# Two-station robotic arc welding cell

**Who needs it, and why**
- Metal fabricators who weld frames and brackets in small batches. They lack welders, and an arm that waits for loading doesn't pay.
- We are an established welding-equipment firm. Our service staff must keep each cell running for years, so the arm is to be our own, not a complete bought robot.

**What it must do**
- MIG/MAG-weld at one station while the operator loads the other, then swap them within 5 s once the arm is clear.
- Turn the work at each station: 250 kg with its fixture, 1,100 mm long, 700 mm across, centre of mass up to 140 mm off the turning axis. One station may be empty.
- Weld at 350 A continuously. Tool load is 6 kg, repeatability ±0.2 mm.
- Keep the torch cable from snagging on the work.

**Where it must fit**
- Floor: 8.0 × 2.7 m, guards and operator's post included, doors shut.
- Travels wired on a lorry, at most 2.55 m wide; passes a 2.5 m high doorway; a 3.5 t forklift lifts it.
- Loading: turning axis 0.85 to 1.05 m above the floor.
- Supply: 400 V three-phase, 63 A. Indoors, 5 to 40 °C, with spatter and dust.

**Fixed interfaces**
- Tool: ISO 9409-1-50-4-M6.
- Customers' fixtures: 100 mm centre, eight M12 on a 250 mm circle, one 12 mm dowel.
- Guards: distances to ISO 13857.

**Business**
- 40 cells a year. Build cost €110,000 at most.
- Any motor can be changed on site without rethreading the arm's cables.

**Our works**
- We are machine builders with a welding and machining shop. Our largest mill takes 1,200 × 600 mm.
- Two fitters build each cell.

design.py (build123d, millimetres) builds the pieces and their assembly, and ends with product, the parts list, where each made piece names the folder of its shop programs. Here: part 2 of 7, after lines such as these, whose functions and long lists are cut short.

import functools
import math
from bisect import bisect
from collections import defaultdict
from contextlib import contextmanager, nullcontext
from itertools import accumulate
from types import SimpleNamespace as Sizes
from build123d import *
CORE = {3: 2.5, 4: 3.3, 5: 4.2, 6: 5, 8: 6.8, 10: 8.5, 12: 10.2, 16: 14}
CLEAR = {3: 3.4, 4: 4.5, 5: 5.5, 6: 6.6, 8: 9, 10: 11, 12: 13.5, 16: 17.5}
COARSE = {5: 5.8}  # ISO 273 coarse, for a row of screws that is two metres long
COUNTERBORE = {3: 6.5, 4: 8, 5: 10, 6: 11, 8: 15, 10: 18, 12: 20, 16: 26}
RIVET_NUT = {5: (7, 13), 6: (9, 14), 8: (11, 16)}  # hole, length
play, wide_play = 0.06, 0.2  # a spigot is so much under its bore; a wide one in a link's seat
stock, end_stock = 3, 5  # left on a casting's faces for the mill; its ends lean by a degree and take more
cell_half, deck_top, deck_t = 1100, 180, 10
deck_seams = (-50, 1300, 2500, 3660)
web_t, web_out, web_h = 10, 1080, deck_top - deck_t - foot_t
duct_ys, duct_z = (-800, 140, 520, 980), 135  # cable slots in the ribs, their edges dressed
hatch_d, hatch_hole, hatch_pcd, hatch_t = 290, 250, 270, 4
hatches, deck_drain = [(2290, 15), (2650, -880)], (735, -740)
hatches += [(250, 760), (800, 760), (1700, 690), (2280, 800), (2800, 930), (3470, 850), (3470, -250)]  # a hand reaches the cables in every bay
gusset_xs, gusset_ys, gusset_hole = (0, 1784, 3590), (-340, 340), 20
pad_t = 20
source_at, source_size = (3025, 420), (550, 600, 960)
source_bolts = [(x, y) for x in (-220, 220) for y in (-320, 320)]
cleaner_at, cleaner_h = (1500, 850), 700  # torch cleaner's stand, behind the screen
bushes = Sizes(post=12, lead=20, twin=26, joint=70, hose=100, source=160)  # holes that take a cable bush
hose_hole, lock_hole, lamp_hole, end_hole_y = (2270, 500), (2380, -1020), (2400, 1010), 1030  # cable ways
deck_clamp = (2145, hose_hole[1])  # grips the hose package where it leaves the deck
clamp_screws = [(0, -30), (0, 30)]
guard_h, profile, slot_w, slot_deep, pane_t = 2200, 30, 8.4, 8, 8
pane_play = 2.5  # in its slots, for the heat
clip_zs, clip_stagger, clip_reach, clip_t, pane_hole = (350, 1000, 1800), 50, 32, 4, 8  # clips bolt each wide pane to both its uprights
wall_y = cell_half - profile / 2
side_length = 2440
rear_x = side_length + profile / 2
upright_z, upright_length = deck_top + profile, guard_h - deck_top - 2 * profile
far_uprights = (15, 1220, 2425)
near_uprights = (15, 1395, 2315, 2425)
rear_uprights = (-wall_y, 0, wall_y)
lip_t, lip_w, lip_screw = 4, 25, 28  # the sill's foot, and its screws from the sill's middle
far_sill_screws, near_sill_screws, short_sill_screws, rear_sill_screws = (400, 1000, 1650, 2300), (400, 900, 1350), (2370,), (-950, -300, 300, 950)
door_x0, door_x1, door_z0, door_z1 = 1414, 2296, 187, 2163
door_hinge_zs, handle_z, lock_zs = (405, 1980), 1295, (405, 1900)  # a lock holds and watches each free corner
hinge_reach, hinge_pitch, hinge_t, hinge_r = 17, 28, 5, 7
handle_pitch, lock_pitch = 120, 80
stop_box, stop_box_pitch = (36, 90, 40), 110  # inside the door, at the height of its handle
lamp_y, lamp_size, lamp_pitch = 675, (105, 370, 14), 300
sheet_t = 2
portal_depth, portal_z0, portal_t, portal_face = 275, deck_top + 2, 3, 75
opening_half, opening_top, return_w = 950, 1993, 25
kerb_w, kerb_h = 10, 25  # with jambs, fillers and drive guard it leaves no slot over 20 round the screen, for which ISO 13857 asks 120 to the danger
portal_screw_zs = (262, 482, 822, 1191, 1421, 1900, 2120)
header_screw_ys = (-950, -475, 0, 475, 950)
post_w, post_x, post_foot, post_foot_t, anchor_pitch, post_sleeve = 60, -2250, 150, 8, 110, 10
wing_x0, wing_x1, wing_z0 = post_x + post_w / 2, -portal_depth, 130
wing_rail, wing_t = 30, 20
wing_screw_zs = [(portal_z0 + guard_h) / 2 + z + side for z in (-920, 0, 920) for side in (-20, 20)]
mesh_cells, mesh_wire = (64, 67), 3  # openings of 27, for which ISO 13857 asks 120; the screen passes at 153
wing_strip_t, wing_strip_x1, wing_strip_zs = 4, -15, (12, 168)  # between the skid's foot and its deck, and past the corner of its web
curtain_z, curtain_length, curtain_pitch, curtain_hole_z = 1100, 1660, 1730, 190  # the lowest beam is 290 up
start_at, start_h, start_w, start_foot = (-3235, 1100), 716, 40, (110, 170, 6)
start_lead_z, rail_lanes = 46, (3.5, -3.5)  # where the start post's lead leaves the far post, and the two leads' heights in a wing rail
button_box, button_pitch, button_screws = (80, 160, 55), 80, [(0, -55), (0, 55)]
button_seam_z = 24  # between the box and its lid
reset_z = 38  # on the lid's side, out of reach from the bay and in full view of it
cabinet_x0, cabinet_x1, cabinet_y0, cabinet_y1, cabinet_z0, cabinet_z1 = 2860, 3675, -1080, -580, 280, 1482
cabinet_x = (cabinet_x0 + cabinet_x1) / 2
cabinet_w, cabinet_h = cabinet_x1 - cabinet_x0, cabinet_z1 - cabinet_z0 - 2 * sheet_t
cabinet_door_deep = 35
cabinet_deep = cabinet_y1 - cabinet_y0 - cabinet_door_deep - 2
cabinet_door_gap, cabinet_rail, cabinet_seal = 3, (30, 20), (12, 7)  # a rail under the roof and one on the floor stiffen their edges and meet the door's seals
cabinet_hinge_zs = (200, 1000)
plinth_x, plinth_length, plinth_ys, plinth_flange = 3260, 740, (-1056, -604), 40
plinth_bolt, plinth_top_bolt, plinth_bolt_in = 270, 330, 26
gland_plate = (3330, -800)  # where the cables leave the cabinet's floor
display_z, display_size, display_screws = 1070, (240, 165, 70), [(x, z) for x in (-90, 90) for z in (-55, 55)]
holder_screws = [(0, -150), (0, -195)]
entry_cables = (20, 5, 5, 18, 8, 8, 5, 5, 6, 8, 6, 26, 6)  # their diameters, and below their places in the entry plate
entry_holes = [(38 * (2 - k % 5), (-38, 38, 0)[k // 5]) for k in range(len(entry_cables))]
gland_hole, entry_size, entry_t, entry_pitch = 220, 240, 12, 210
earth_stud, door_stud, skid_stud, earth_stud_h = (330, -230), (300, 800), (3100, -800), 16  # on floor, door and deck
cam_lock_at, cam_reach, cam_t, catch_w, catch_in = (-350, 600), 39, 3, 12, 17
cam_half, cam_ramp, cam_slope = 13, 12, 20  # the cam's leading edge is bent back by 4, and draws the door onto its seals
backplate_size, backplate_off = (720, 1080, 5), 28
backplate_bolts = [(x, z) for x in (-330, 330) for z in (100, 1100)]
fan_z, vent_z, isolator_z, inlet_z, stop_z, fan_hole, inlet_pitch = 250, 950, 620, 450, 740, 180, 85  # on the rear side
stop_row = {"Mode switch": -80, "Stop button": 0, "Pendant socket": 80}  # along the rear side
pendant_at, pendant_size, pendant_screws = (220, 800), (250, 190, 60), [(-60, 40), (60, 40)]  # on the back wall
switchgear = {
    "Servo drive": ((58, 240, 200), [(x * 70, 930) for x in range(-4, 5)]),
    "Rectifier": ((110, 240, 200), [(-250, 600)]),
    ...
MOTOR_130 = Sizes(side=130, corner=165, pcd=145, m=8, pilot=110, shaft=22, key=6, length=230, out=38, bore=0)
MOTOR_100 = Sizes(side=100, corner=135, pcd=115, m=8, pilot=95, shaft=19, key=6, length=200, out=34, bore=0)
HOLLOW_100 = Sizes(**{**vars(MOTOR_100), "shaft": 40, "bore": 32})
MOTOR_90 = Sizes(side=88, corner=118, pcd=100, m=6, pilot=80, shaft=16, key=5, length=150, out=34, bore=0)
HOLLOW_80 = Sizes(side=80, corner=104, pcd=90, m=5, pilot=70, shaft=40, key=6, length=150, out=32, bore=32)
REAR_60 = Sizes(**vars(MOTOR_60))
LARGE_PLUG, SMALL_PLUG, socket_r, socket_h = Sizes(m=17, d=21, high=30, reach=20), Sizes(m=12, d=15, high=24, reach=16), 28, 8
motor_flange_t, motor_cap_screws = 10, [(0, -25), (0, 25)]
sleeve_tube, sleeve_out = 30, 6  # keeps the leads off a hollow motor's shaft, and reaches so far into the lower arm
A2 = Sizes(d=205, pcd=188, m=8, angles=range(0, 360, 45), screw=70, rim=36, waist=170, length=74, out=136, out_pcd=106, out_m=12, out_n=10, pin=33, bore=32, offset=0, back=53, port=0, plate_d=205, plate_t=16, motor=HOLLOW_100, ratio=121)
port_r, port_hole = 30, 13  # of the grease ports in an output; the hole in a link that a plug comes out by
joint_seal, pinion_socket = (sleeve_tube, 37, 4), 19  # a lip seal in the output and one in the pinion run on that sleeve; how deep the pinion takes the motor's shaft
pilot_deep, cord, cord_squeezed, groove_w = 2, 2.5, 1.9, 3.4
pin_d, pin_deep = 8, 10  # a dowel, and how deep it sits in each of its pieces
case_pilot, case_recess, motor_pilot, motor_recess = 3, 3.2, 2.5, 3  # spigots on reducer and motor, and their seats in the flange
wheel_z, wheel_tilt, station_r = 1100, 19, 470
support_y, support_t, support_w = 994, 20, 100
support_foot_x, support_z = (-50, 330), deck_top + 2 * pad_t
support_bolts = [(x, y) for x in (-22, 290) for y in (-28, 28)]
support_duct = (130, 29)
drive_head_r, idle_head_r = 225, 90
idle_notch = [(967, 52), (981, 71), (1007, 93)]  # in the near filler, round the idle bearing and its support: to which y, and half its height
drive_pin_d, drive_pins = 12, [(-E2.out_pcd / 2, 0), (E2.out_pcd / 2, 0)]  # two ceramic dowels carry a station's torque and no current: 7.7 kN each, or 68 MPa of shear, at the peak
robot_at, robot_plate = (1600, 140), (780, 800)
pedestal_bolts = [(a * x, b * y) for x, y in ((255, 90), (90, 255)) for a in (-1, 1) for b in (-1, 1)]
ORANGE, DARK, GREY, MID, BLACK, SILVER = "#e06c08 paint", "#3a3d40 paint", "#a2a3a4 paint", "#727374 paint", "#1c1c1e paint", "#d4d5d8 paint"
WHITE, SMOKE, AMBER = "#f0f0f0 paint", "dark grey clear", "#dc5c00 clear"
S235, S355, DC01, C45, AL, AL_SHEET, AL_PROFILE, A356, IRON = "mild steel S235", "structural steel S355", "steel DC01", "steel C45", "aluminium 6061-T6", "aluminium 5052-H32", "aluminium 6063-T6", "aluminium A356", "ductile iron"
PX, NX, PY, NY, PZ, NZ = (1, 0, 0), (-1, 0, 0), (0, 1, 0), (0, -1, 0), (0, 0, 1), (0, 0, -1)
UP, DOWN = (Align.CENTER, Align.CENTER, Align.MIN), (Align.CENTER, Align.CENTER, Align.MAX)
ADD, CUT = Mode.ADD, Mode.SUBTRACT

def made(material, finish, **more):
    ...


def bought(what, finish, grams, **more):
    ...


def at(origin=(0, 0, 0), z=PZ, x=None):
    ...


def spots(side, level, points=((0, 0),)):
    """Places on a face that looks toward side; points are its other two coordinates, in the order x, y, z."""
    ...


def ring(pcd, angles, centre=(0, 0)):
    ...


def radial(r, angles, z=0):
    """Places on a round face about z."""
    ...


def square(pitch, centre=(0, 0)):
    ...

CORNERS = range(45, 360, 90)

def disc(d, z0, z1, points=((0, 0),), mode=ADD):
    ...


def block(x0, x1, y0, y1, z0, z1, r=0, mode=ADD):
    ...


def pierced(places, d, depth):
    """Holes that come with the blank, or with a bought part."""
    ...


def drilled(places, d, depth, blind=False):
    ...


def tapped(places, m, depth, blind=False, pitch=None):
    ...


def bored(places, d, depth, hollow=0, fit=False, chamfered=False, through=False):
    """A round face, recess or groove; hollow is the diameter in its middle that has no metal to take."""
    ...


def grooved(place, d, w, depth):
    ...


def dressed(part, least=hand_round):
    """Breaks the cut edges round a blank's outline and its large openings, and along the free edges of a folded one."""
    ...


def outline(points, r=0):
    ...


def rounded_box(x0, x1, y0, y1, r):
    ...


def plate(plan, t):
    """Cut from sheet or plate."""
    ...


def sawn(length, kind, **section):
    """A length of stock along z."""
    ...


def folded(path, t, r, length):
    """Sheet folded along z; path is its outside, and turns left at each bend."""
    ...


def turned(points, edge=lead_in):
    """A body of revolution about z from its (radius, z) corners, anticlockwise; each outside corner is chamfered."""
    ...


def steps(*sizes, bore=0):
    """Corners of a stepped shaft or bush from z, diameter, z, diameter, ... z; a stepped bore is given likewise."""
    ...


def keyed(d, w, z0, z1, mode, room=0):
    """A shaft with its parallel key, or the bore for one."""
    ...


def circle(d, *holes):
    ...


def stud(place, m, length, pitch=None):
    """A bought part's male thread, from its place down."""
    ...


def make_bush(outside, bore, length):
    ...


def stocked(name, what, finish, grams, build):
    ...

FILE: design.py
@made(S235, DARK)
def make_skid_gusset():
    with BuildPart() as p:
        plate(outline([(0, 0), (55, 0), (55, 12), (16, web_h), (0, web_h)]), web_t)
        pierced(spots(PZ, web_t, [(20, 0.4 * web_h)]), gusset_hole, web_t)  # for a lashing hook
    return p.part


wall_feet = [(x, wall_y) for x in far_uprights] + [(x, -wall_y) for x in near_uprights] + [(rear_x, y) for y in rear_uprights]
sill_feet = [(x, wall_y - lip_screw) for x in far_sill_screws] + [(x, lip_screw - wall_y) for x in near_sill_screws + short_sill_screws] + [(rear_x + lip_screw, y) for y in rear_sill_screws]
plinth_bolt_ys = (plinth_ys[0] + plinth_bolt_in, plinth_ys[1] - plinth_bolt_in)
plinth_feet = [(plinth_x + s * plinth_bolt, y) for s in (-1, 1) for y in plinth_bolt_ys]
source_feet = [(source_at[0] + x, source_at[1] + y) for x, y in source_bolts]
pedestal_feet = [(robot_at[0] + x, robot_at[1] + y) for x, y in pedestal_bolts]
source_face = source_at[0] - source_size[0] / 2
source_duct = (source_face - 112, duct_ys[2])
deck_ducts = [(robot_at, 120), (hose_hole, bushes.hose), (gland_plate, gland_hole), (source_duct, bushes.source), ((support_duct[0], support_y + 12), 120), (lock_hole, bushes.lead), (lamp_hole, bushes.lead), (cleaner_at, 20), (deck_drain, 20), *[(hatch, hatch_hole) for hatch in hatches]]
hatch_screws = [s for hatch in hatches for s in ring(hatch_pcd, CORNERS, hatch)]


def deck(x0, x1):
    mine = lambda points: spots(PZ, deck_t, [(x - x0, y) for x, y in points if x0 < x < x1])
    with BuildPart() as p:
        plate(rounded_box(0, x1 - x0, -cell_half, cell_half, 0), deck_t)
        for points, d in [(wall_feet, 16), (pedestal_feet, 20), *[([point], d) for point, d in deck_ducts]]:  # room for screw heads and tips, and cable holes
            if mine(points):
                pierced(mine(points), d, deck_t)
        for points, m in ((hatch_screws + [(deck_clamp[0] + x, deck_clamp[1] + y) for x, y in clamp_screws], 6), (sill_feet + plinth_feet, 8), (source_feet + square(anchor_pitch, cleaner_at), 10)):
            if mine(points):
                tapped(mine(points), m, deck_t)
        dressed(p.part)
    return p.part


@made(S235, DARK)
def make_front_deck():
    return deck(*deck_seams[0:2])


@made(S235, DARK)
def make_middle_deck():
    return deck(*deck_seams[1:3])


@made(S235, DARK)
def make_rear_deck():
    return deck(*deck_seams[2:4])


@made(S235, "#2c2e30 paint")
def make_deck_hatch():
    with BuildPart() as p:
        plate(circle(hatch_d), hatch_t)
        pierced(spots(PZ, hatch_t, ring(hatch_pcd, CORNERS)), CLEAR[6], hatch_t)
    return p.part


def support_base():
    plate(rounded_box(*support_foot_x, -support_w / 2, support_w / 2, 5), pad_t)
    block(support_duct[0] - 60, support_duct[0] + 60, 14, support_w / 2, 0, pad_t, mode=CUT)  # cable way


@made(S235, DARK)
def make_support_pad():
    with BuildPart() as p:
        support_base()
        tapped(spots(PZ, pad_t, support_bolts), 12, pad_t)
    return p.part


@made(S235, DARK)
def make_kerb():  # closes the slot under the screen
    with BuildPart() as p:
        sawn(2 * support_y - support_w - 4, "rect", w=kerb_w, h=kerb_h)
    return p.part


@made(S235, DARK)
def make_robot_plate():
    with BuildPart() as p:
        plate(rounded_box(-robot_plate[0] / 2, robot_plate[0] / 2, -robot_plate[1] / 2, robot_plate[1] / 2, 10), pad_t)
        pierced(spots(PZ, pad_t), 140, pad_t)
        tapped(spots(PZ, pad_t, pedestal_bolts), 16, pad_t)
    return p.part


@bought("leveller M16x40, flat-ended hexagon screw", "zinc steel", 100)
def make_leveller():
    with BuildPart() as p:
        with BuildSketch():
            RegularPolygon(12, 6, major_radius=False)
        extrude(amount=10)
        stud(Location(), 16, 40)
    return p.part


# ================================================================ booth: slotted aluminium profile, tinted panes
half_profile = profile / 2
profile_voids = [[(a * u, b * v) for u, v in ((6, 6), (12.5, 6), (12.5, 12.5), (6, 12.5))] for a in (-1, 1) for b in (-1, 1)]
slotted_side = [(half_profile, -half_profile), (half_profile, -slot_w / 2), (half_profile - slot_deep, -slot_w / 2), (half_profile - slot_deep, slot_w / 2), (half_profile, slot_w / 2), (half_profile, half_profile)]


def guard_profile(length):
    sawn(length, "polygon", outline=slotted_side + [(-u, -v) for u, v in slotted_side], holes=profile_voids)


def clip_holes(*sides):
    """The heights of the clips that reach toward those sides of an upright; they are staggered."""
    return [z + side * clip_stagger / 2 for z in clip_zs for side in sides]


def guard_upright(length, *faces):
    """Tapped M8 at both ends; each face is a side and the heights of its M5 holes."""
    with BuildPart() as p:
        guard_profile(length)
        tapped(spots(PZ, length) + spots(NZ, 0), 8, 24, blind=True)
        for side, zs in faces:
            tapped(spots(side, half_profile * sum(side), [(0, z) for z in zs]), 5, 20 if side[0] else 12, blind=not side[0])
            if side[0]:
                drilled(spots(side, half_profile * sum(side), [(0, z) for z in zs]), CORE[5], profile)
    return p.part


def guard_rail(length, uprights, top=(), m=5, front=(), open_ends=False):
    with BuildPart() as p:
        guard_profile(length)
        if uprights:
            drilled(spots(PX, half_profile, [(0, z) for z in uprights]), CLEAR[8], profile)
        if top:
            tapped(spots(PX, half_profile, [(0, z) for z in top]), m, profile)
        if front:
            tapped(spots(NY, -half_profile, [(0, z) for z in front]), 5, 12, blind=True)
        if open_ends:
            dressed(p.part, 0)
    return p.part


def guard_sill(length, uprights, screws, open_ends=False):
    lip = [(lip_t - half_profile, half_profile), (lip_t - half_profile, half_profile + lip_w), (-half_profile, half_profile + lip_w), (-half_profile, -half_profile)]
    with BuildPart() as p:
        sawn(length, "polygon", outline=slotted_side + lip, holes=profile_voids)
        drilled(spots(NX, -half_profile, [(0, z) for z in uprights]), CLEAR[8], profile)
        drilled(spots(NX, -half_profile, [(lip_screw, z) for z in screws]), CLEAR[8], lip_t)
        if open_ends:
            dressed(p.part, 0)
    return p.part


def pair(middle, pitch):
    return [middle - pitch / 2, middle + pitch / 2]


def hinge_zs(middles, base):
    return [z for middle in middles for z in pair(middle - base, hinge_pitch)]


lock_screw_zs = [z for middle in lock_zs for z in pair(middle, lock_pitch)]
stile_z, stile_length = door_z0 + profile, door_z1 - door_z0 - 2 * profile
near_sill_x, short_sill_x = near_uprights[1] + half_profile, near_uprights[2] - half_profile


@made(AL_PROFILE, WHITE)
def make_upright():
    return guard_upright(upright_length, (PY, clip_holes(-1, 1)))


@made(AL_PROFILE, WHITE)
def make_front_upright():
    with BuildPart() as p:
        guard_profile(upright_length)
        tapped(spots(PZ, upright_length) + spots(NZ, 0), 8, 24, blind=True)
        tapped(spots(NX, -half_profile, [(0, z - upright_z) for z in portal_screw_zs]), 5, profile)
        tapped(spots(PY, half_profile, [(0, z) for z in clip_holes(1)]), 5, 12, blind=True)
    return p.part


@made(AL_PROFILE, WHITE)
def make_hinge_upright():
    return guard_upright(upright_length, (NY, hinge_zs(door_hinge_zs, upright_z)), (PY, clip_holes(-1)))


@made(AL_PROFILE, WHITE)
def make_lock_upright():
    return guard_upright(upright_length, (PY, [z - upright_z for z in lock_screw_zs] + pair(handle_z - upright_z, stop_box_pitch)))


@made(AL_PROFILE, WHITE)
def make_hinge_stile():
    return guard_upright(stile_length, (NY, hinge_zs(door_hinge_zs, stile_z)), (PY, clip_holes(1)))


@made(AL_PROFILE, WHITE)
def make_lock_stile():
    return guard_upright(stile_length, (NY, pair(handle_z - stile_z, handle_pitch)), (PY, [z - stile_z for z in lock_screw_zs] + clip_holes(-1)))


@made(AL_PROFILE, WHITE)
def make_door_rail():
    return guard_rail(door_x1 - door_x0, (half_profile, door_x1 - door_x0 - half_profile))


@made(AL_PROFILE, WHITE)
def make_far_rail():
    return guard_rail(side_length, far_uprights)


@made(AL_PROFILE, WHITE)
def make_near_rail():
    return guard_rail(side_length, near_uprights)


@made(AL_PROFILE, WHITE)
def make_rear_rail():
    return guard_rail(2 * cell_half, [y + cell_half for y in rear_uprights], pair(lamp_y + cell_half, lamp_pitch), open_ends=True)


@made(AL_PROFILE, WHITE)
def make_front_rail():
    half = cell_half - profile
    return guard_rail(2 * half, (), pair(half, 2 * half - profile), 8, [y + half for y in header_screw_ys])


@made(AL_PROFILE, WHITE)
def make_far_sill():
    return guard_sill(side_length, far_uprights, far_sill_screws)


@made(AL_PROFILE, WHITE)
def make_near_sill():
    return guard_sill(near_sill_x, [near_sill_x - x for x in near_uprights[:2]], [near_sill_x - x for x in near_sill_screws])


@made(AL_PROFILE, WHITE)
def make_short_sill():
    return guard_sill(side_length - short_sill_x, [side_length - x for x in near_uprights[2:]], [side_length - x for x in short_sill_screws])


@made(AL_PROFILE, WHITE)
def make_rear_sill():
    return guard_sill(2 * cell_half, [y + cell_half for y in rear_uprights], [y + cell_half for y in rear_sill_screws], open_ends=True)


@made(DC01, WHITE)
def make_corner_link():
    with BuildPart() as p:
        plate(rounded_box(-profile + 1, profile - 1, 1 - half_profile, half_profile - 1, 3), sheet_t)
        pierced(spots(PZ, sheet_t, [(-half_profile, 0), (half_profile, 0)]), CLEAR[8], sheet_t)
    return p.part


def pane(pitch, high, clipped=True):
    """Stands in the slots of two uprights that are pitch apart and high long."""
    half = pitch / 2 - half_profile + slot_deep - pane_play / 2
    with BuildPart() as p:
        plate(rounded_box(-half, half, -slot_deep, high + slot_deep - pane_play, 0), pane_t)
        if clipped:
            pierced(spots(PZ, pane_t, [(side * (clip_reach - pitch / 2), z) for side in (-1, 1) for z in clip_holes(side)]), pane_hole, pane_t)
    return p.part


@made("PC", SMOKE)
def make_far_pane():
    return pane(far_uprights[1] - far_uprights[0], upright_length)


@made("PC", SMOKE)
def make_rear_pane():
    return pane(wall_y, upright_length)


@made("PC", SMOKE)
def make_near_pane():
    return pane(near_uprights[1] - near_uprights[0], upright_length)


@made("PC", SMOKE)
def make_narrow_pane():
    return pane(near_uprights[3] - near_uprights[2], upright_length, clipped=False)


@made("PC", SMOKE)
def make_door_pane():
    return pane(door_x1 - door_x0 - profile, stile_length)


@bought("die-cast panel clip for 30 profile and an 8 pane, M6 thread", WHITE, 24)
def make_pane_clip():
    """Lies on the upright at z = 0, and reaches along x to the pane."""
    ledge = half_profile - pane_t / 2
    with BuildPart() as p:
        block(-10, clip_reach + 10, -10, 10, 0, clip_t, r=3)
        block(half_profile, clip_reach + 10, -10, 10, -ledge, 0, r=3)
        pierced(spots(PZ, clip_t), CLEAR[5], clip_t)
        tapped(spots(NZ, -ledge, [(clip_reach, 0)]), 6, ledge + clip_t)
    return p.part


def hinge_leaf(way):
    """The pin lies along z; the leaf bears on y = hinge_r and reaches toward way."""
    with BuildPart() as p:
        block(*sorted((way * (hinge_r + 0.5), way * (hinge_reach + 10))), hinge_r - hinge_t, hinge_r, -25, 25)
        for z0, z1 in ((-25, -12.1), (12.1, 25)) if way < 0 else ((-12, 12),):
            disc(2 * hinge_r, z0, z1)
            block(*sorted((0, way * 10)), hinge_r - hinge_t, hinge_r, z0, z1)
        disc(6 if way < 0 else 6.1, -25, 25, mode=ADD if way < 0 else CUT)
        pierced(spots(NY, hinge_r - hinge_t, [(way * hinge_reach, z) for z in pair(0, hinge_pitch)]), CLEAR[5], hinge_t)
    return p.part


@bought("die-cast hinge 50 x 54", MID, 45)
def make_hinge_fixed_leaf():
    return hinge_leaf(-1)


@bought("die-cast hinge 50 x 54", MID, 35)
def make_hinge_moving_leaf():
    return hinge_leaf(1)


@bought("bow handle, holes 120", MID, 90)
def make_door_handle():
    with BuildPart() as p:
        block(-12, 12, -72, 72, 0, 42, r=6)
        block(-12, 12, -48, 48, 0, 30, mode=CUT)
        pierced(spots(PZ, 42, [(0, y) for y in pair(0, handle_pitch)]), CLEAR[5], 42)
        pierced(spots(PZ, 42, [(0, y) for y in pair(0, handle_pitch)]), COUNTERBORE[5], 32)
    return p.part


lock_reach = near_uprights[2] - door_x1 + half_profile


@bought("magnetic guard lock 24 V 6 W, two safety channels, 1500 N, with escape release and padlock lock-out", "#d8d8d8 plastic", 450)
def make_guard_lock():
    with BuildPart() as p:
        block(-14, 14, -50, 50, 0, 8, r=3)
        block(-14, lock_reach + 14, -28, 28, 8, 40, r=3)
        disc(30, 40, 52, [(lock_reach / 2, 0)])  # lets a person out
        pierced(spots(PZ, 8, [(0, y) for y in pair(0, lock_pitch)]), CLEAR[5], 8)
    return p.part


@bought("slim push-button box for a 30 profile, one 22 mm hole", "#cfcfcf plastic", 120)
def make_stop_box():
    w, length, high = stop_box
    with BuildPart() as p:
        block(-w / 2, w / 2, -length / 2, length / 2, 0, high, r=4)
        block(-12, 12, -stop_box_pitch / 2 - 8, stop_box_pitch / 2 + 8, 0, 4, r=4)
        block(3 - w / 2, w / 2 - 3, 3 - length / 2, length / 2 - 3, 4, high - 4, r=2, mode=CUT)
        pierced(spots(PZ, 4, [(0, y) for y in pair(0, stop_box_pitch)]), CLEAR[5], 4)
        tapped(spots(PZ, high), 22, 4, pitch=1.5)
    return p.part


@bought("coded armature plate for a guard lock", "zinc steel", 160)
def make_lock_armature():
    with BuildPart() as p:
        block(-14, 14, -50, 50, 0, 8, r=3)
        pierced(spots(PZ, 8, [(0, y) for y in pair(0, lock_pitch)]), CLEAR[5], 8)
    return p.part


@bought("flat LED machine lamp 24 V 15 W", "white plastic", 700)
def make_lamp():
    with BuildPart() as p:
        block(half_profile - lamp_size[0], half_profile, -lamp_size[1] / 2, lamp_size[1] / 2, 0, lamp_size[2], r=4)
        pierced(spots(PZ, lamp_size[2], [(0, y) for y in pair(0, lamp_pitch)]), CLEAR[5], lamp_size[2])
    return p.part


# ================================================================ portal and wings
portal_h = guard_h - portal_z0
drive_guard_reach = drive_head_r + sheet_t + 1
jamb_z0 = wheel_z + drive_guard_reach
jamb_screw_zs = [z for z in portal_screw_zs if jamb_z0 < z < opening_top]
filler_tops = {1: wheel_z - drive_guard_reach, -1: jamb_z0 - 1}


@made(DC01, MID)
def make_portal_side():  # turned over, it serves the other side
    with BuildPart() as p:
        folded([(0, -half_profile), (0, half_profile), (-portal_depth, half_profile), (-portal_depth, half_profile - portal_face)], portal_t, portal_t, portal_h)
        pierced(spots(PX, 0, [(0, z) for z in sorted({high for z in portal_screw_zs for high in (z - portal_z0, guard_h - z)})]), COARSE[5], portal_t)
        pierced(spots(NX, -portal_depth, [(0, z - portal_z0) for z in wing_screw_zs]), CLEAR[6], portal_t)
        dressed(p.part)
    return p.part


@made(DC01, MID)
def make_portal_jamb():
    inner = opening_half - wall_y
    with BuildPart() as p:
        folded([(0, 8), (0, inner), (return_w, inner)], sheet_t, sheet_t, opening_top - jamb_z0)
        pierced(spots(NX, 0, [(0, z - jamb_z0) for z in jamb_screw_zs]), CLEAR[5], sheet_t)
    return p.part


def filler(side, notch=()):
    """Carries a jamb on down to the deck, over the support's foot and its screws; its x is the cell's y."""
    top, foot_y, foot_z = filler_tops[side], support_y + support_w / 2 + 3, support_z + 14
    stairs = [(y, high) for (y0, _), (y1, high) in zip([(opening_half, 0), *notch], notch) for y in (y0, y1)]
    edge = [(opening_half, top), *[(y, wheel_z + high) for y, high in stairs], *[(y, wheel_z - high) for y, high in stairs[::-1]], (opening_half, foot_z)]
    with BuildPart() as p:
        plate(outline([(side * y, z) for y, z in [(wall_y + 8, portal_z0), (wall_y + 8, top), *edge, (foot_y, foot_z), (foot_y, portal_z0)]], 2), sheet_t)
        pierced(spots(PZ, sheet_t, [(side * wall_y, z) for z in portal_screw_zs if z < top]), CLEAR[5], sheet_t)
    return p.part


@made(DC01, MID)
def make_far_filler():
    return filler(1)


@made(DC01, MID)
def make_near_filler():
    return filler(-1, idle_notch)


header_half = cell_half - profile - 2


@made(DC01, MID)
def make_portal_header():
    high = guard_h - opening_top
    with BuildPart() as p:
        folded([(0, high - 4), (0, 0), (return_w, 0)], sheet_t, sheet_t, 2 * header_half)
        pierced(spots(NX, 0, [(high - half_profile, y + header_half) for y in header_screw_ys]), COARSE[5], sheet_t)
        dressed(p.part)
    return p.part


@made(S235, MID)
def make_post_foot():
    with BuildPart() as p:
        plate(rounded_box(-post_foot / 2, post_foot / 2, -post_foot / 2, post_foot / 2, 5), post_foot_t)
        pierced(spots(PZ, post_foot_t, square(anchor_pitch)), CLEAR[10], post_foot_t)  # M10 anchors
        pierced(spots(PZ, post_foot_t), 20, post_foot_t)
    return p.part


def entrance_post(inward, start_lead=False):
    """The wing lies toward +x; its screws go right through, in sleeves that bear on the wall behind."""
    with BuildPart() as p:
        sawn(guard_h - post_foot_t - 3, "box", w=post_w, h=post_w, wall=3, r=6)
        for side, d in ((PX, CLEAR[6]), (NX, post_sleeve + 0.5)):
            drilled(spots(side, side[0] * post_w / 2, [(0, z - post_foot_t) for z in wing_screw_zs]), d, 3)
        drilled(spots(PX, post_w / 2, [(0, wing_z0 + wing_rail / 2 - post_foot_t)]), 20, 3)  # cables
        if start_lead:
            drilled(spots(NX, -post_w / 2, [(0, start_lead_z - post_foot_t)]), bushes.post, 3)
        drilled(spots(inward, inward[1] * post_w / 2, [(0, curtain_hole_z - post_foot_t)]), bushes.post, 3)
        drilled(spots(inward, inward[1] * post_w / 2, [(0, z - post_foot_t) for z in pair(curtain_z, curtain_pitch)]), RIVET_NUT[5][0], 3)
    return p.part


@bought("steel spacer sleeve 10 x 6.4, cut to length", "zinc steel", 21)
def make_post_sleeve():
    return make_bush(post_sleeve, 6.4, post_w - 3)


@made(S235, MID)
def make_far_post():
    return entrance_post(NY, start_lead=True)


@made(S235, MID)
def make_near_post():
    return entrance_post(PY)


@made(S235, MID)
def make_post_cap():
    with BuildPart() as p:
        plate(rounded_box(-post_w / 2, post_w / 2, -post_w / 2, post_w / 2, 6), 3)
    return p.part


wing_stile_z, wing_stile_length = wing_z0 + wing_rail, guard_h - wing_z0 - 2 * wing_rail


@made(S235, MID)
def make_wing_rail():
    with BuildPart() as p:
        sawn(wing_x1 - wing_x0, "box", w=wing_t, h=wing_rail, wall=2, r=4)
    return p.part


@made(S235, MID)
def make_wing_stile():
    with BuildPart() as p:
        sawn(wing_stile_length, "box", w=wing_t, h=wing_t, wall=3, r=4)
        drilled(spots(PX, wing_t / 2, [(0, z - wing_stile_z) for z in wing_screw_zs]), RIVET_NUT[6][0], 3)
    return p.part


@bought("flush tube plug 30 x 20 with two cable grommets, EPDM", "black rubber", 6)
def make_rail_plug():
    with BuildPart() as p:
        block(1.9 - wing_t / 2, wing_t / 2 - 1.9, 1.9 - wing_rail / 2, wing_rail / 2 - 1.9, -12, 0, r=2)
        pierced(spots(PZ, 0, [(0, y) for y in rail_lanes]), 6.2, 12)
    return p.part


@made(S235, MID)
def make_wing_strip():
    """Closes the way under a wing and under the portal's side; its x and y are the cell's x and z."""
    with BuildPart() as p:
        plate(rounded_box(wing_x0 + 2, wing_strip_x1, *wing_strip_zs, 0), wing_strip_t)
        dressed(p.part)
    return p.part


@bought("welded steel mesh 30 x 30 x 3, cut to size", GREY, 14400, material=S235)
def make_wing_mesh():
    sizes = (wing_x1 - wing_x0 - 2 * wing_t, wing_stile_length)
    dx, dy = [(size - mesh_wire) / cells for size, cells in zip(sizes, mesh_cells)]
    upright = [place * Solid.make_cylinder(mesh_wire / 2, sizes[1], Plane((0, -sizes[1] / 2, -mesh_wire / 2), z_dir=PY)) for place in GridLocations(dx, 0, mesh_cells[0] + 1, 1).local_locations]
    level = [place * Solid.make_cylinder(mesh_wire / 2, sizes[0], Plane((-sizes[0] / 2, 0, mesh_wire / 2), z_dir=PX)) for place in GridLocations(0, dy, 1, mesh_cells[1] + 1).local_locations]
    return Compound(upright + level)


@bought("safety light curtain 1660, 30 mm resolution, 24 V 5 W (sender or receiver)", "#e6e83c paint", 2400)
def make_light_curtain():
    with BuildPart() as p:
        block(-3, 29, -curtain_length / 2, curtain_length / 2, 0, 34, r=2)
        block(-10, 29, -curtain_pitch / 2 - 12, curtain_pitch / 2 + 12, 0, 5, r=3)
        for end in (-1, 1):
            block(-5, 31, *sorted((end * (curtain_length / 2 - 18), end * curtain_length / 2)), 0, 36, r=2)  # end cap
        block(7, 19, 20 - curtain_length / 2, curtain_length / 2 - 20, 33, 34, mode=CUT)  # lens strip
        pierced(spots(PZ, 5, [(0, y) for y in pair(0, curtain_pitch)]), CLEAR[5], 5)
    return p.part


@made(S235, GREY)
def make_start_foot():
    w, length, t = start_foot
    with BuildPart() as p:
        plate(rounded_box(-w / 2, w / 2, -length / 2, length / 2, 5), t)
        pierced(spots(PZ, t, [(x * (w / 2 - 18), y * (length / 2 - 18)) for x, y in square(2)]), CLEAR[10], t)  # M10 anchors
        pierced(spots(PZ, t), 20, t)
    return p.part


@made(S235, BLACK)
def make_start_post():
    with BuildPart() as p:
        sawn(start_h - start_foot[2] - 4, "box", w=start_w, h=start_w, wall=3, r=6)
        drilled(spots(PX, start_w / 2, [(0, start_lead_z - start_foot[2])]), bushes.post, 3)  # cable
    return p.part


@made(S235, BLACK)
def make_start_head():
    with BuildPart() as p:
        plate(rounded_box(-35, 35, -70, 70, 5), 4)
        pierced(spots(PZ, 4, button_screws), CLEAR[5], 4)
        pierced(spots(PZ, 4), 20, 4)
    return p.part


@bought("push-button box 160 x 80, three 22 mm holes", "#cfcfcf plastic", 350)
def make_button_box():
    w, length, high = button_box
    with BuildPart() as p:
        block(-w / 2, w / 2, -length / 2, length / 2, 0, high, r=6)
        block(4 - w / 2, w / 2 - 4, 4 - length / 2, length / 2 - 4, 10, high - 4, r=3, mode=CUT)
        extrude(Pos(0, 0, button_seam_z) * (rounded_box(-w, w, -length, length, 0) - rounded_box(1 - w / 2, w / 2 - 1, 1 - length / 2, length / 2 - 1, 5)), 1.5, mode=CUT)
        pierced(spots(NZ, 0), 20, 10)
        tapped(spots(NZ, 0, button_screws), 5, 10)
        tapped(spots(PZ, high, [(0, y) for y in pair(0, button_pitch)]) + spots(PX, w / 2, [(0, reset_z)]), 22, 4, pitch=1.5)
    return p.part


@bought("emergency stop button 22 mm, two break contacts, 24 V 3 A", "#d0202a plastic", 70)
def make_stop_button():
    with BuildPart() as p:
        turned([(0, 0), (15, 0), (15, 14), (20, 18), (20, 28), (12, 34), (0, 35)])
        stud(Location(), 22, 30, pitch=1.5)
    return p.part


def push_button():
    with BuildPart() as p:
        turned(steps(0, 30, 9, 23, 13))
        stud(Location(), 22, 30, pitch=1.5)
    return p.part


@bought("start button 22 mm, lit, one make contact, 24 V 3 A", "#3c5a48 plastic", 50)
def make_start_button():
    return push_button()


@bought("reset button 22 mm, lit, one make contact, 24 V 3 A", "#2858b8 plastic", 50)
def make_reset_button():
    return push_button()


# ================================================================ cabinet; its pieces' origin is the middle of the back wall, on the floor plate
cabinet_side_y = -cabinet_deep / 2
cabinet_half = cabinet_w / 2
cabinet_total = cabinet_y1 - cabinet_y0
entry_at = (gland_plate[0] - cabinet_x, gland_plate[1] - cabinet_y1)
plinth_h = cabinet_z0 - deck_top
cabinet_feet = [(plinth_x + s * plinth_top_bolt, y) for s in (-1, 1) for y in (plinth_ys[0] + plinth_bolt_in + 2, plinth_ys[1] - plinth_bolt_in - 2)]


@made(S235, GREY)
def make_plinth_side():
    with BuildPart() as p:
        sawn(plinth_length, "channel", w=plinth_h, h=plinth_flange, wall=5)
        drilled(spots(NX, -plinth_h / 2, [(plinth_bolt_in, z) for z in pair(plinth_length / 2, 2 * plinth_bolt)]), CLEAR[8], 5)
        drilled(spots(PX, plinth_h / 2, [(plinth_bolt_in + 2, z) for z in pair(plinth_length / 2, 2 * plinth_top_bolt)]), RIVET_NUT[8][0], 5)
    return p.part


@made(S235, GREY)
def make_plinth_end():
    with BuildPart() as p:
        plate(rounded_box(*plinth_ys, 0, plinth_h, 0), 5)
    return p.part


@made(DC01, GREY)
def make_cabinet_floor():
    with BuildPart() as p:
        plate(rounded_box(-cabinet_half, cabinet_half, -cabinet_total, 0, 4), sheet_t)
        pierced(spots(PZ, sheet_t, [(x - cabinet_x, y - cabinet_y1) for x, y in cabinet_feet]), CLEAR[8], sheet_t)
        pierced(spots(PZ, sheet_t, [entry_at]), gland_hole, sheet_t)
        pierced(spots(PZ, sheet_t, square(entry_pitch, entry_at)), CLEAR[5], sheet_t)
        dressed(p.part)
    return p.part


@bought("split cable entry plate 240 square, with strain-relief grommets", "black plastic", 450)
def make_entry_plate():
    with BuildPart() as p:
        block(-entry_size / 2, entry_size / 2, -entry_size / 2, entry_size / 2, 0, entry_t, r=10)
        for d, hole in zip(entry_cables, entry_holes):
            pierced(spots(PZ, entry_t, [hole]), d + 0.2, entry_t)
        tapped(spots(NZ, 0, square(entry_pitch)), 5, entry_t)
    return p.part


@made(DC01, "#d8d8d8 paint")
def make_cabinet_roof():
    with BuildPart() as p:
        plate(rounded_box(-cabinet_half, cabinet_half, -cabinet_total, 0, 4), sheet_t)
        dressed(p.part)
    return p.part


fan_screws = [s for z in (fan_z, vent_z) for s in square(fan_hole + 20, (cabinet_side_y, z))]
isolator_screws = [(y, isolator_z) for y in pair(cabinet_side_y, 48)] + square(inlet_pitch, (cabinet_side_y, inlet_z))
cabinet_hinge_y = -cabinet_deep - 1
holder_bolts = [(pendant_at[0] + x, pendant_at[1] + z) for x, z in pendant_screws]


@made(DC01, GREY)
def make_cabinet_shell():
    with BuildPart() as p:
        half = [(cabinet_half - 30, -cabinet_deep), (cabinet_half, -cabinet_deep), (cabinet_half, 0)]
        folded(half + [(-x, y) for x, y in half[::-1]], sheet_t, sheet_t, cabinet_h)
        pierced(spots(PY, 0, backplate_bolts + holder_bolts), CLEAR[5], sheet_t)
        pierced(spots(PX, cabinet_half, fan_screws + isolator_screws + [(cabinet_hinge_y + hinge_reach, z) for z in hinge_zs(cabinet_hinge_zs, 0)]), CLEAR[5], sheet_t)
        pierced(spots(PX, cabinet_half, [(cabinet_side_y, fan_z), (cabinet_side_y, vent_z)]), fan_hole, sheet_t)
        pierced(spots(PX, cabinet_half, [(cabinet_side_y, isolator_z)]), 32, sheet_t)
        pierced(spots(PX, cabinet_half, [(cabinet_side_y, inlet_z)]), 76, sheet_t)
        pierced(spots(PX, cabinet_half, [(cabinet_side_y + y, stop_z) for y in stop_row.values()]), 22.5, sheet_t)
    return p.part

@made(DC01, GREY)
def make_cabinet_door():
    with BuildPart() as p:
        folded([(-cabinet_half, cabinet_door_deep), (-cabinet_half, 0), (cabinet_half, 0), (cabinet_half, cabinet_door_deep)], sheet_t, sheet_t, cabinet_h - 2 * cabinet_door_gap)
        pierced(spots(PX, cabinet_half, [(cabinet_door_deep + 1 - hinge_reach, z) for z in hinge_zs(cabinet_hinge_zs, cabinet_door_gap)]), CLEAR[5], sheet_t)
        pierced(spots(NY, 0, [(x, display_z + z) for x, z in display_screws + holder_screws]), CLEAR[5], sheet_t)
        pierced(spots(NY, 0, [(0, display_z)]), bushes.twin, sheet_t)
        pierced(spots(NY, 0, [cam_lock_at]), 22.5, sheet_t)
        dressed(p.part)
    return p.part


cabinet_rail_half = cabinet_half - catch_in


@made(S235, GREY)
def make_cabinet_rail():
    with BuildPart() as p:
        sawn(2 * cabinet_rail_half, "box", w=cabinet_rail[0], h=cabinet_rail[1], wall=2, r=4)
    return p.part


@bought("self-adhesive foam strip 12 x 7, EPDM, cut to length", "black rubber", 10, material="foam")
def make_door_seal():  # the door squeezes it to 5
    w, thick = cabinet_seal
    with BuildPart() as p:
        block(-cabinet_rail_half, cabinet_rail_half, 0, thick, -w / 2, w / 2)
    return p.part


@bought("magnetic sealing strip 12 x 35, cut to length", "black rubber", 250)
def make_door_catch():
    with BuildPart() as p:
        block(-catch_w / 2, catch_w / 2, -cabinet_door_deep, 0, cabinet_rail[1], cabinet_h - cabinet_rail[1])
    return p.part


CAM_LOCK = "quarter-turn lock M22 for a square key, with friction ring"
cam_z = cabinet_deep - cabinet_total - sheet_t - 0.2  # behind the shell's lip


@bought(CAM_LOCK, GREY, 50)
def make_cam_lock_case():
    with BuildPart() as p:
        disc(28, 0, 1.5)
        stud(Location(), 22, -cam_z - 0.1, pitch=1.5)
        disc(14.1, cam_z, 1.5, mode=CUT)
        disc(17.1, -2.05, 1.5, mode=CUT)
        revolve(Plane.XZ * rounded_box(8, 10.1, -2.05, 1.5, 0), Axis.Z, 120, mode=CUT)
    return p.part


@bought(CAM_LOCK, GREY, 40)
def make_cam_lock_spindle():
    with BuildPart() as p:
        disc(17, -2, 1.5)
        disc(14, cam_z, 0)
        revolve(Plane.XZ * rounded_box(8, 10, -2, 1.5, 0), Axis.Z, 30)
        block(-4, 4, -4, 4, cam_z - cam_t + 0.5, cam_z)
        block(-4, 4, -4, 4, -6, 1.5, mode=CUT)
        tapped(spots(NZ, cam_z - cam_t + 0.5), 6, 12, blind=True)
    return p.part


@made(S235, "zinc steel")
def make_lock_cam():
    with BuildPart() as p:
        folded([(-cam_half, 0), (cam_half, 0), *ring(2 * cam_ramp, [cam_slope], (cam_half, 0))], cam_t, cam_t, cam_reach + cam_half)
        block(-4.2, 4.2, 0, cam_t, cam_half - 4.2, cam_half + 4.2, mode=CUT)
    return p.part


@bought("back nut M22 x 1.5", "zinc steel", 11)
def make_back_nut():
    with BuildPart() as p:
        with BuildSketch():
            RegularPolygon(13.5, 6, major_radius=False)
        extrude(amount=6)
        tapped(spots(PZ, 6), 22, 6, pitch=1.5)
    return p.part


def gear_screws(size):
    return [(0, y) for y in pair(0, size[1] + 20)]


@made(S235, "zinc steel")
def make_back_plate():
    w, h, t = backplate_size
    with BuildPart() as p:
        plate(rounded_box(-w / 2, w / 2, (cabinet_h - h) / 2, (cabinet_h + h) / 2, 5), t)
        tapped(spots(PZ, t, backplate_bolts), 5, t)
        tapped(spots(PZ, t, [(x, z + dz) for size, places in switchgear.values() for x, z in places for _, dz in gear_screws(size)]), 5, t)
    return p.part


@bought("earthing weld stud M6 with ring lug, lock washer and nut", "brass", 11)
def make_earth_stud():
    with BuildPart() as p:
        turned(steps(0, 14, 4, 11, 9, 6, earth_stud_h), 0.3)
    return p.part


@bought("spacer 5.5 x 16 x 28", "zinc steel", 30)
def make_plate_spacer():
    return make_bush(16, CLEAR[5], backplate_off)


def panel_unit(name, ribs=0):
    w, h, deep = size = switchgear[name][0]
    with BuildPart() as p:
        block(-w / 2, w / 2, -h / 2, h / 2, 0, deep, r=2)
        block(-15, 15, -h / 2 - 20, h / 2 + 20, 0, 3, r=3)
        block(6 - w / 2, w / 2 - 6, 4 - h / 2, 22 - h / 2, deep, deep + 10)  # plug-in terminals
        for k in range(ribs):
            block(8 - w / 2, w / 2 - 8, h / 2 - 16 - 10 * k, h / 2 - 12 - 10 * k, deep - 2, deep, mode=CUT)
        pierced(spots(PZ, 3, gear_screws(size)), CLEAR[5], 3)
    return p.part


@bought("servo drive 560 V DC link, 12 A rated, 36 A peak, 24 V logic, brake output; safe torque-off, safe stop 1, safe speed, and safe position on a safe field bus", "#2b2d30 plastic", 2600)
def make_servo_drive():
    return panel_unit("Servo drive", 4)


@bought("rectifier module 400 V 3-phase, 10 kW, with brake chopper", "#2b2d30 plastic", 5200)
def make_rectifier():
    return panel_unit("Rectifier", 4)


@bought("motion controller with I/O and welding interface, 24 V 60 W", "#8d9094 plastic", 2500)
def make_motion_controller():
    return panel_unit("Motion controller", 3)


@bought("robot safety controller PL d, 24 V 15 W: safe Cartesian zones and tool speed from nine safe positions on the field bus, latched stops with monitored reset, four contactor outputs, a safe stop output and a safe brake supply for each axis", "#e6c619 plastic", 1100)
def make_safety_controller():
    return panel_unit("Safety controller")


@bought("power supply 400 V to 24 V 20 A, fused outputs", "aluminium", 1500)
def make_power_supply():
    return panel_unit("Power supply", 3)


@bought("mains filter 400 V 25 A with circuit breaker", "aluminium", 1800)
def make_mains_filter():
    return panel_unit("Mains filter")


@bought("contactor 400 V 25 A, 24 V coil, mirror contact", "#8d9094 plastic", 500)
def make_contactor():
    return panel_unit("Contactor")


@bought("safety contactor 400 V 40 A, four poles, 24 V coil, mirror contact", "#e6c619 plastic", 800)
def make_weld_contactor():
    return panel_unit("Weld contactor")


@bought("circuit breaker 400 V 32 A, three poles", "#d8d8d8 plastic", 380)
def make_circuit_breaker():
    return panel_unit("Circuit breaker")


@bought("braking resistor 47 ohm 500 W with thermal cut-out", "aluminium", 1400)
def make_braking_resistor():
    return panel_unit("Braking resistor")


@bought("double-deck terminal row 300 long, 96 ways, with earth bar, 400 V 32 A", "#b9b6a8 plastic", 1100)
def make_terminal_block():
    return panel_unit("Terminal block")


def louvre(fan):
    with BuildPart() as p:
        block(-112, 112, -112, 112, 0, 12, r=6)
        for k in range(-4, 5):
            block(-75, 75, 16 * k - 4, 16 * k + 4, 0 if not fan else 6, 12, mode=CUT)
        if fan:
            disc(fan_hole - 4, -60, 0)
        tapped(spots(NZ, 0, square(fan_hole + 20)), 5, 12)
    return p.part


@bought("filter fan 24 V 20 W, 224 square", "#b9b6a8 plastic", 1100)
def make_filter_fan():
    return louvre(True)


@bought("outlet filter, 224 square", "#b9b6a8 plastic", 300)
def make_outlet_filter():
    return louvre(False)


@bought("main isolator switch 400 V 63 A, lockable", "#d0202a plastic", 250)
def make_isolator():
    with BuildPart() as p:
        block(-33, 33, -33, 33, 0, 12, r=5)
        block(-6, 6, -26, 26, 12, 34, r=4)
        disc(30, -55, 0)
        tapped(spots(NZ, 0, [(x, 0) for x in pair(0, 48)]), 5, 12)
    return p.part


@bought("mains inlet IEC 60309, 400 V 63 A, five poles", "#d0202a plastic", 600)
def make_mains_inlet():
    with BuildPart() as p:
        block(-53, 53, -53, 53, 0, 12, r=5)
        turned(steps(-40, 74, 0, 76, 60, bore=(-40, 0, 14, 70, 60)))
        disc(8, 14, 52, ring(36.5, 5))
        tapped(spots(NZ, 0, square(inlet_pitch)), 5, 12)
    return p.part


@bought("operator panel 24 V 10 W", "#c4c4c6 plastic", 1500)
def make_display():
    w, h, deep = display_size
    with BuildPart() as p:
        block(-w / 2, w / 2, -h / 2, h / 2, 0, deep, r=6)
        block(-85, 85, -52, 52, deep - 3, deep, mode=CUT)
        pierced(spots(NZ, 0), 40, 12)  # socket
        tapped(spots(NZ, 0, display_screws), 5, 12, blind=True)
    return p.part


@bought("touch screen 7 inch", "#26272a plastic", 200)
def make_display_screen():
    with BuildPart() as p:
        block(-84.8, 84.8, -51.8, 51.8, 0, 3)
    return p.part


@bought("support bracket for the operator panel", GREY, 400)
def make_display_holder():
    with BuildPart() as p:
        block(-55, 55, -215, -display_size[1] / 2, 0, 30, r=5)
        tapped(spots(NZ, 0, holder_screws), 5, 12, blind=True)
    return p.part


@bought("key switch 22 mm for automatic and teach mode, two channels, 24 V 3 A", "black plastic", 80)
def make_mode_switch():
    with BuildPart() as p:
        turned(steps(0, 30, 9, 22, 16))
        block(-1, 1, -11, 11, 16, 40)
        stud(Location(), 22, 30, pitch=1.5)
    return p.part


@bought("keyed panel socket 22 mm, 17 poles, 24 V 3 A, with the pendant's plug", "chrome", 110)
def make_pendant_socket():
    with BuildPart() as p:
        turned(steps(0, 30, 4, 26, 30, 18, 55))
        stud(Location(), 22, 30, pitch=1.5)
    return p.part


@bought("wall pocket for a teach pendant", GREY, 600)
def make_pendant_holder():
    """Hangs on z = 0; the pendant stands on y = 0, and its lead leaves through the slot."""
    w, _, deep = pendant_size
    with BuildPart() as p:
        block(-w / 2 - 5, w / 2 + 5, -4, 90, 0, deep + 16, r=3)
        block(-w / 2 - 1, w / 2 + 1, 0, 90, 10, deep + 12, mode=CUT)
        block(-15, 15, -4, 90, 25, deep + 16, mode=CUT)
        tapped(spots(NZ, 0, pendant_screws), 5, 10)
    return p.part


@bought("teach pendant 24 V 12 W with emergency stop, three-position enabling switch and a 10 m lead", "#3a3d40 plastic", 1300)
def make_teach_pendant():
    w, h, deep = pendant_size
    with BuildPart() as p:
        block(-w / 2, w / 2, 0, h, 0, deep, r=15)
        block(20 - w / 2, w / 2 - 65, 25, h - 20, deep - 2, deep, r=3, mode=CUT)  # screen
        disc(30, deep, deep + 18, [(w / 2 - 32, h - 32)])  # stop button
    return p.part


@bought("MIG/MAG welding source 400 V, 350 A at 100%, with torch cooler and gas valve", "#7a72e0 paint", 125000)
def make_welding_source():
    length, w, h = source_size
    with BuildPart() as p:
        block(-length / 2, length / 2, -w / 2, w / 2, 5, h, r=12)
        for x in sorted({x for x, _ in source_bolts}):
            block(x - 25, x + 25, -w / 2 - 40, w / 2 + 40, 0, 5, r=5)
        block(-length / 2, 4 - length / 2, 50 - w / 2, w / 2 - 50, h - 170, h - 60, mode=CUT)  # control panel
        for k in range(8):
            block(-length / 2, 4 - length / 2, 70 - w / 2, w / 2 - 70, 300 + 40 * k, 316 + 40 * k, mode=CUT)  # louvres
        with Locations(at((length / 2 - 35, w / 2 - 35, h + 18), PY)):
            Torus(20, 5)  # lifting eye
        pierced(spots(PZ, 5, source_bolts), CLEAR[10], 5)
    return p.part


@made(S235, MID)
def make_cleaner_post():
    with BuildPart() as p:
        sawn(cleaner_h, "box", w=post_w, h=post_w, wall=3, r=6)
    return p.part


@bought("electric torch cleaning station with reamer and wire cutter, 24 V 5 A", "#3a3aa8 paint", 9000)
def make_torch_cleaner():
    with BuildPart() as p:
        block(-post_foot / 2, post_foot / 2, -post_foot / 2, post_foot / 2, 0, 20, r=5)
        block(-60, 10, -35, 35, 20, 130, r=5)
        disc(50, 20, 110, [(40, 0)])
        disc(14, 110, 140, [(40, 0)])
        for y in (-32, 18):
            block(-55, -35, y, y + 14, 130, 190, r=3)  # jaws that hold the nozzle
        tapped(spots(NZ, 0, square(anchor_pitch)), 10, 20)
    return p.part


# ================================================================ drive modules: z = 0 is the link's seat, the motor hangs below it
def rotor_d(s):
    return (s.side + s.bore) / 2


def servo_motor(s, cap_screws=True):
    """Housing with stator, brake and encoder; its face is at z = 0."""
    cut = s.side / 2 * math.tan(math.pi / 8)
    cap_z = -s.length + 0.16 * s.length
    with BuildPart() as p:
        with BuildSketch():
            Rectangle(s.side, s.side)
            Circle(s.corner / 2, mode=Mode.INTERSECT)
        extrude(amount=-motor_flange_t)
        with BuildSketch():
            RegularPolygon(s.side / 2, 8, major_radius=False, rotation=22.5)
        extrude(amount=cap_z)
        disc(0.8 * s.side, -s.length, cap_z)
        disc(s.pilot - play, 0, motor_pilot)
        if hasattr(s, "socket"):  # for power, brake and feedback
            stud(s.socket * Pos(0, 0, socket_h), s.plug.m, socket_h + 2, pitch=1)
        else:
            block(-s.side / 2 - 10, 0, -0.8 * cut, 0.8 * cut, -65, -35, r=2)
        disc(s.shaft + 6.1, -30, motor_pilot, mode=CUT)
        if s.bore:
            disc(sleeve_tube + 0.1, -s.length, 0, mode=CUT)
        disc(rotor_d(s) + 0.2, cap_z + 10, -20, mode=CUT)
        pierced(spots(PZ, 0, ring(s.pcd, CORNERS)), CLEAR[s.m], motor_flange_t)
        if cap_screws:
            tapped(spots(NZ, -s.length, motor_cap_screws), 4, 12, blind=True)
    return p.part


def motor_shaft(s):
    with BuildPart() as p:
        disc(rotor_d(s), -0.84 * s.length + 10.1, -20.1)
        disc(s.shaft + 6, -21, 2)
        disc(s.shaft, 0, s.out)
        keyed(s.shaft, s.key, 4, s.out, ADD)
        if s.bore:
            disc(s.bore, -s.length, s.out, mode=CUT)
    return p.part


def case_spigot(r):
    return r.waist - 16


def seal_bore(r):
    """One O-ring on each side of the flange shuts the grease in round the pinion; all screw holes lie outside them."""
    return r.motor.shaft + 16


def module_length(r):
    return r.plate_t + r.length


def motor_flange(r):
    floor = r.plate_t - case_recess
    with BuildPart() as p:
        turned(steps(0, r.plate_d - wide_play, r.plate_t, bore=(0, r.bore if r.offset else r.motor.shaft + 12, floor, case_spigot(r), r.plate_t)))
        grooved(at((r.offset, 0, floor)), seal_bore(r) + cord, groove_w, cord_squeezed - (case_recess - case_pilot))
        drilled(spots(PZ, r.plate_t, ring(r.pcd, r.angles)), CLEAR[r.m], r.plate_t)
        bored(spots(NZ, 0, [(r.offset, 0)]), r.motor.pilot, motor_recess, hollow=0 if r.offset else r.motor.shaft + 12, fit=True, chamfered=True)
        grooved(at((r.offset, 0, motor_recess), NZ), seal_bore(r) + cord, groove_w, cord_squeezed - (motor_recess - motor_pilot))
        if r.offset:
            bored(spots(NZ, 0, [(r.offset, 0)]), r.motor.shaft + 12, floor, through=True)
        tapped(spots(NZ, 0, ring(r.motor.pcd, CORNERS, (r.offset, 0))), r.motor.m, r.plate_t)
    return p.part


def grease_ports(r):
    """One to fill and one to drain, on opposite sides of the gears."""
    return radial(r.d / 2 - 1, (r.port, -r.port), r.back + 3) if r.port else spots(PZ, r.length, [(0, port_r), (0, -port_r)])


def port_ways(r, outside):
    """Where a key reaches the ports in a rim through the link's wall, from the link's seat."""
    return radial(outside, (r.port, -r.port), r.plate_t + r.back + 3)


def reducer_case(r):
    """Stands on z = 0, the motor flange's face."""
    lip = r.length - 14
    with BuildPart() as p:
        turned(steps(-case_pilot, case_spigot(r) - play, 0, r.d - 0.2, r.rim, r.waist, r.length - 6, bore=(-case_pilot, r.bore, r.back, r.out + 8.1, lip, r.out + 0.05, r.length - 6)))
        disc(r.motor.shaft + 11.1, -case_pilot, r.back, [(r.offset, 0)], CUT)
        pierced(spots(PZ, r.rim, ring(r.pcd, r.angles)), CLEAR[r.m], r.rim)
        if r.port:
            pierced([s * Pos(0, 0, 2) for s in grease_ports(r)], 11, 2)
            tapped(grease_ports(r), 6, 9)
            pierced(grease_ports(r), CORE[6], (r.d - r.out) / 2 - 3)
    return p.part


def output_holes(r):
    return ring(r.out_pcd, [(k + 0.5) * 360 / r.out_n for k in range(r.out_n)])


def reducer_output(r, pins=()):
    with BuildPart() as p:
        turned(steps(r.back + 0.05, r.out + 8, r.length - 14.05, r.out - play, r.length, bore=r.bore))
        room = r.motor.shaft + 11.2  # where the pinion meets the gears
        extrude(circle(2 * r.offset + room, *([2 * r.offset - room] if r.offset else [])), r.back + 4, mode=CUT)
        tapped(spots(PZ, r.length, output_holes(r)), r.out_m, min(26, r.length - r.back), blind=r.length - r.back > 30)
        if r.pin:
            pierced(spots(PZ, r.length, [(r.pin, 0)]), pin_d, pin_deep)
        if pins:
            pierced(spots(PZ, r.length, pins), drive_pin_d, pin_deep)
        if not r.port:
            tapped(grease_ports(r), 6, 9)
            pierced(grease_ports(r), CORE[6], r.length - r.back)
            block(-3, 3, -port_r, port_r, r.back, r.back + 3, mode=CUT)
        if r.motor.bore:
            pierced(spots(PZ, r.length), *joint_seal[1:])
    return p.part


def reducer_pinion(r):
    with BuildPart() as p:
        disc(r.motor.shaft + 11, -case_pilot, r.back + 3.9)
        keyed(r.motor.shaft + 0.04, r.motor.key, -case_pilot, pinion_socket, CUT)
        if r.motor.bore:
            disc(r.motor.bore, 0, r.length, mode=CUT)
            pierced(spots(NZ, pinion_socket), *joint_seal[1:])
    return p.part


def module_seat(place, r, opening, through):
    """The pilot, stock deep, and the tapped circle that take a module in a link."""
    bored([place * Pos(0, 0, stock)], r.plate_d, stock, hollow=opening, fit=True)
    tapped([place * s for s in spots(PZ, 0, ring(r.pcd, r.angles))], r.m, through)


a2_lead_at = (0, -HOLLOW_100.side / 2 - 7)
# Each socket's z points out of the motor, and its x the way that the lead leaves the plug
MOTOR_100.plug, MOTOR_100.socket = LARGE_PLUG, at((socket_r, 0, -MOTOR_100.length), NZ, NX)
HOLLOW_100.plug, HOLLOW_100.socket = LARGE_PLUG, at((socket_r, 0, -HOLLOW_100.length), NZ, (-socket_r, a2_lead_at[1], 0))
HOLLOW_80.plug, HOLLOW_80.socket = SMALL_PLUG, at((-0.4 * HOLLOW_80.side, 0, 10 - HOLLOW_80.length), NX, NZ)
REAR_60.plug, REAR_60.socket = SMALL_PLUG, at((0, -12, -REAR_60.length), NZ, NX)


def make_motor_plug(s):
    with BuildPart() as p:
        disc(s.d, 0, s.high)
        with Locations(at((0, 0, s.high - s.d / 2), PX)):
            Cylinder(s.d / 2 - 1, s.reach, align=UP)
        tapped(spots(NZ, 0), s.m, socket_h + 1, pitch=1)
    return p.part


def motor_plug(s):
    return stocked(f"Motor plug M{s.m}", f"keyed angled hybrid plug M{s.m} with union nut, 400 V {14 if s is LARGE_PLUG else 4} A", "chrome", round(0.004 * s.d ** 2 * s.high), lambda: make_motor_plug(s))


MOTOR_130.name, MOTOR_130.sold_as = "Motor 130", "AC servo motor 130 frame, 400 V 3 kW 14 Nm 8 A, 2000 rpm rated and 3000 at most, 24 V brake 15 Nm, safety-rated absolute encoder, shaft seal"


@bought(MOTOR_130.sold_as, BLACK, 9750)
def make_motor_130():
    return servo_motor(MOTOR_130, cap_screws=False)


@bought(MOTOR_130.sold_as, "steel", 3250)
def make_motor_130_shaft():
    return motor_shaft(MOTOR_130)


MOTOR_100.name, MOTOR_100.sold_as = "Motor 100", "AC servo motor 100 frame, 400 V 2.5 kW 8 Nm 7.4 A, 3000 rpm rated and 6000 at most, 24 V brake 10 Nm, safety-rated absolute encoder, shaft seal, rear socket"


@bought(MOTOR_100.sold_as, BLACK, 4875)
def make_motor_100():
    return servo_motor(MOTOR_100)


@bought(MOTOR_100.sold_as, "steel", 1625)
def make_motor_100_shaft():
    return motor_shaft(MOTOR_100)


MOTOR_90.name, MOTOR_90.sold_as = "Motor 90", "AC servo motor 90 frame, 400 V 1.25 kW 4 Nm 3.5 A, 3000 rpm rated and 5000 at most, 24 V brake 5 Nm, safety-rated absolute encoder, shaft seal"


@bought(MOTOR_90.sold_as, BLACK, 3150)
def make_motor_90():
    return servo_motor(MOTOR_90, cap_screws=False)


@bought(MOTOR_90.sold_as, "steel", 1050)
def make_motor_90_shaft():
    return motor_shaft(MOTOR_90)


HOLLOW_100.name, HOLLOW_100.sold_as = "Hollow motor 100", "hollow-shaft " + MOTOR_100.sold_as


@bought(HOLLOW_100.sold_as, BLACK, 4900)
def make_hollow_motor_100():
    return servo_motor(HOLLOW_100)


@bought(HOLLOW_100.sold_as, "steel", 1700)
def make_hollow_motor_100_shaft():
    return motor_shaft(HOLLOW_100)


HOLLOW_80.name, HOLLOW_80.sold_as = "Hollow motor 80", "hollow-shaft AC servo motor 80 frame, 400 V 1.2 kW 3.8 Nm 3.5 A, 3000 rpm rated and 6000 at most, 24 V brake 4.5 Nm, safety-rated absolute encoder, shaft seal, rear socket"


@bought(HOLLOW_80.sold_as, BLACK, 2650)
def make_hollow_motor_80():
    return servo_motor(HOLLOW_80)


@bought(HOLLOW_80.sold_as, "steel", 750)
def make_hollow_motor_80_shaft():
    return motor_shaft(HOLLOW_80)


def cable_sleeve(r):
    with BuildPart() as p:
        sawn(r.motor.length + module_length(r) + sleeve_out + 2, "tube", d=sleeve_tube, wall=1)
    return p.part


@made("stainless steel 304", "steel")
def make_a2_sleeve():
    return cable_sleeve(A2)
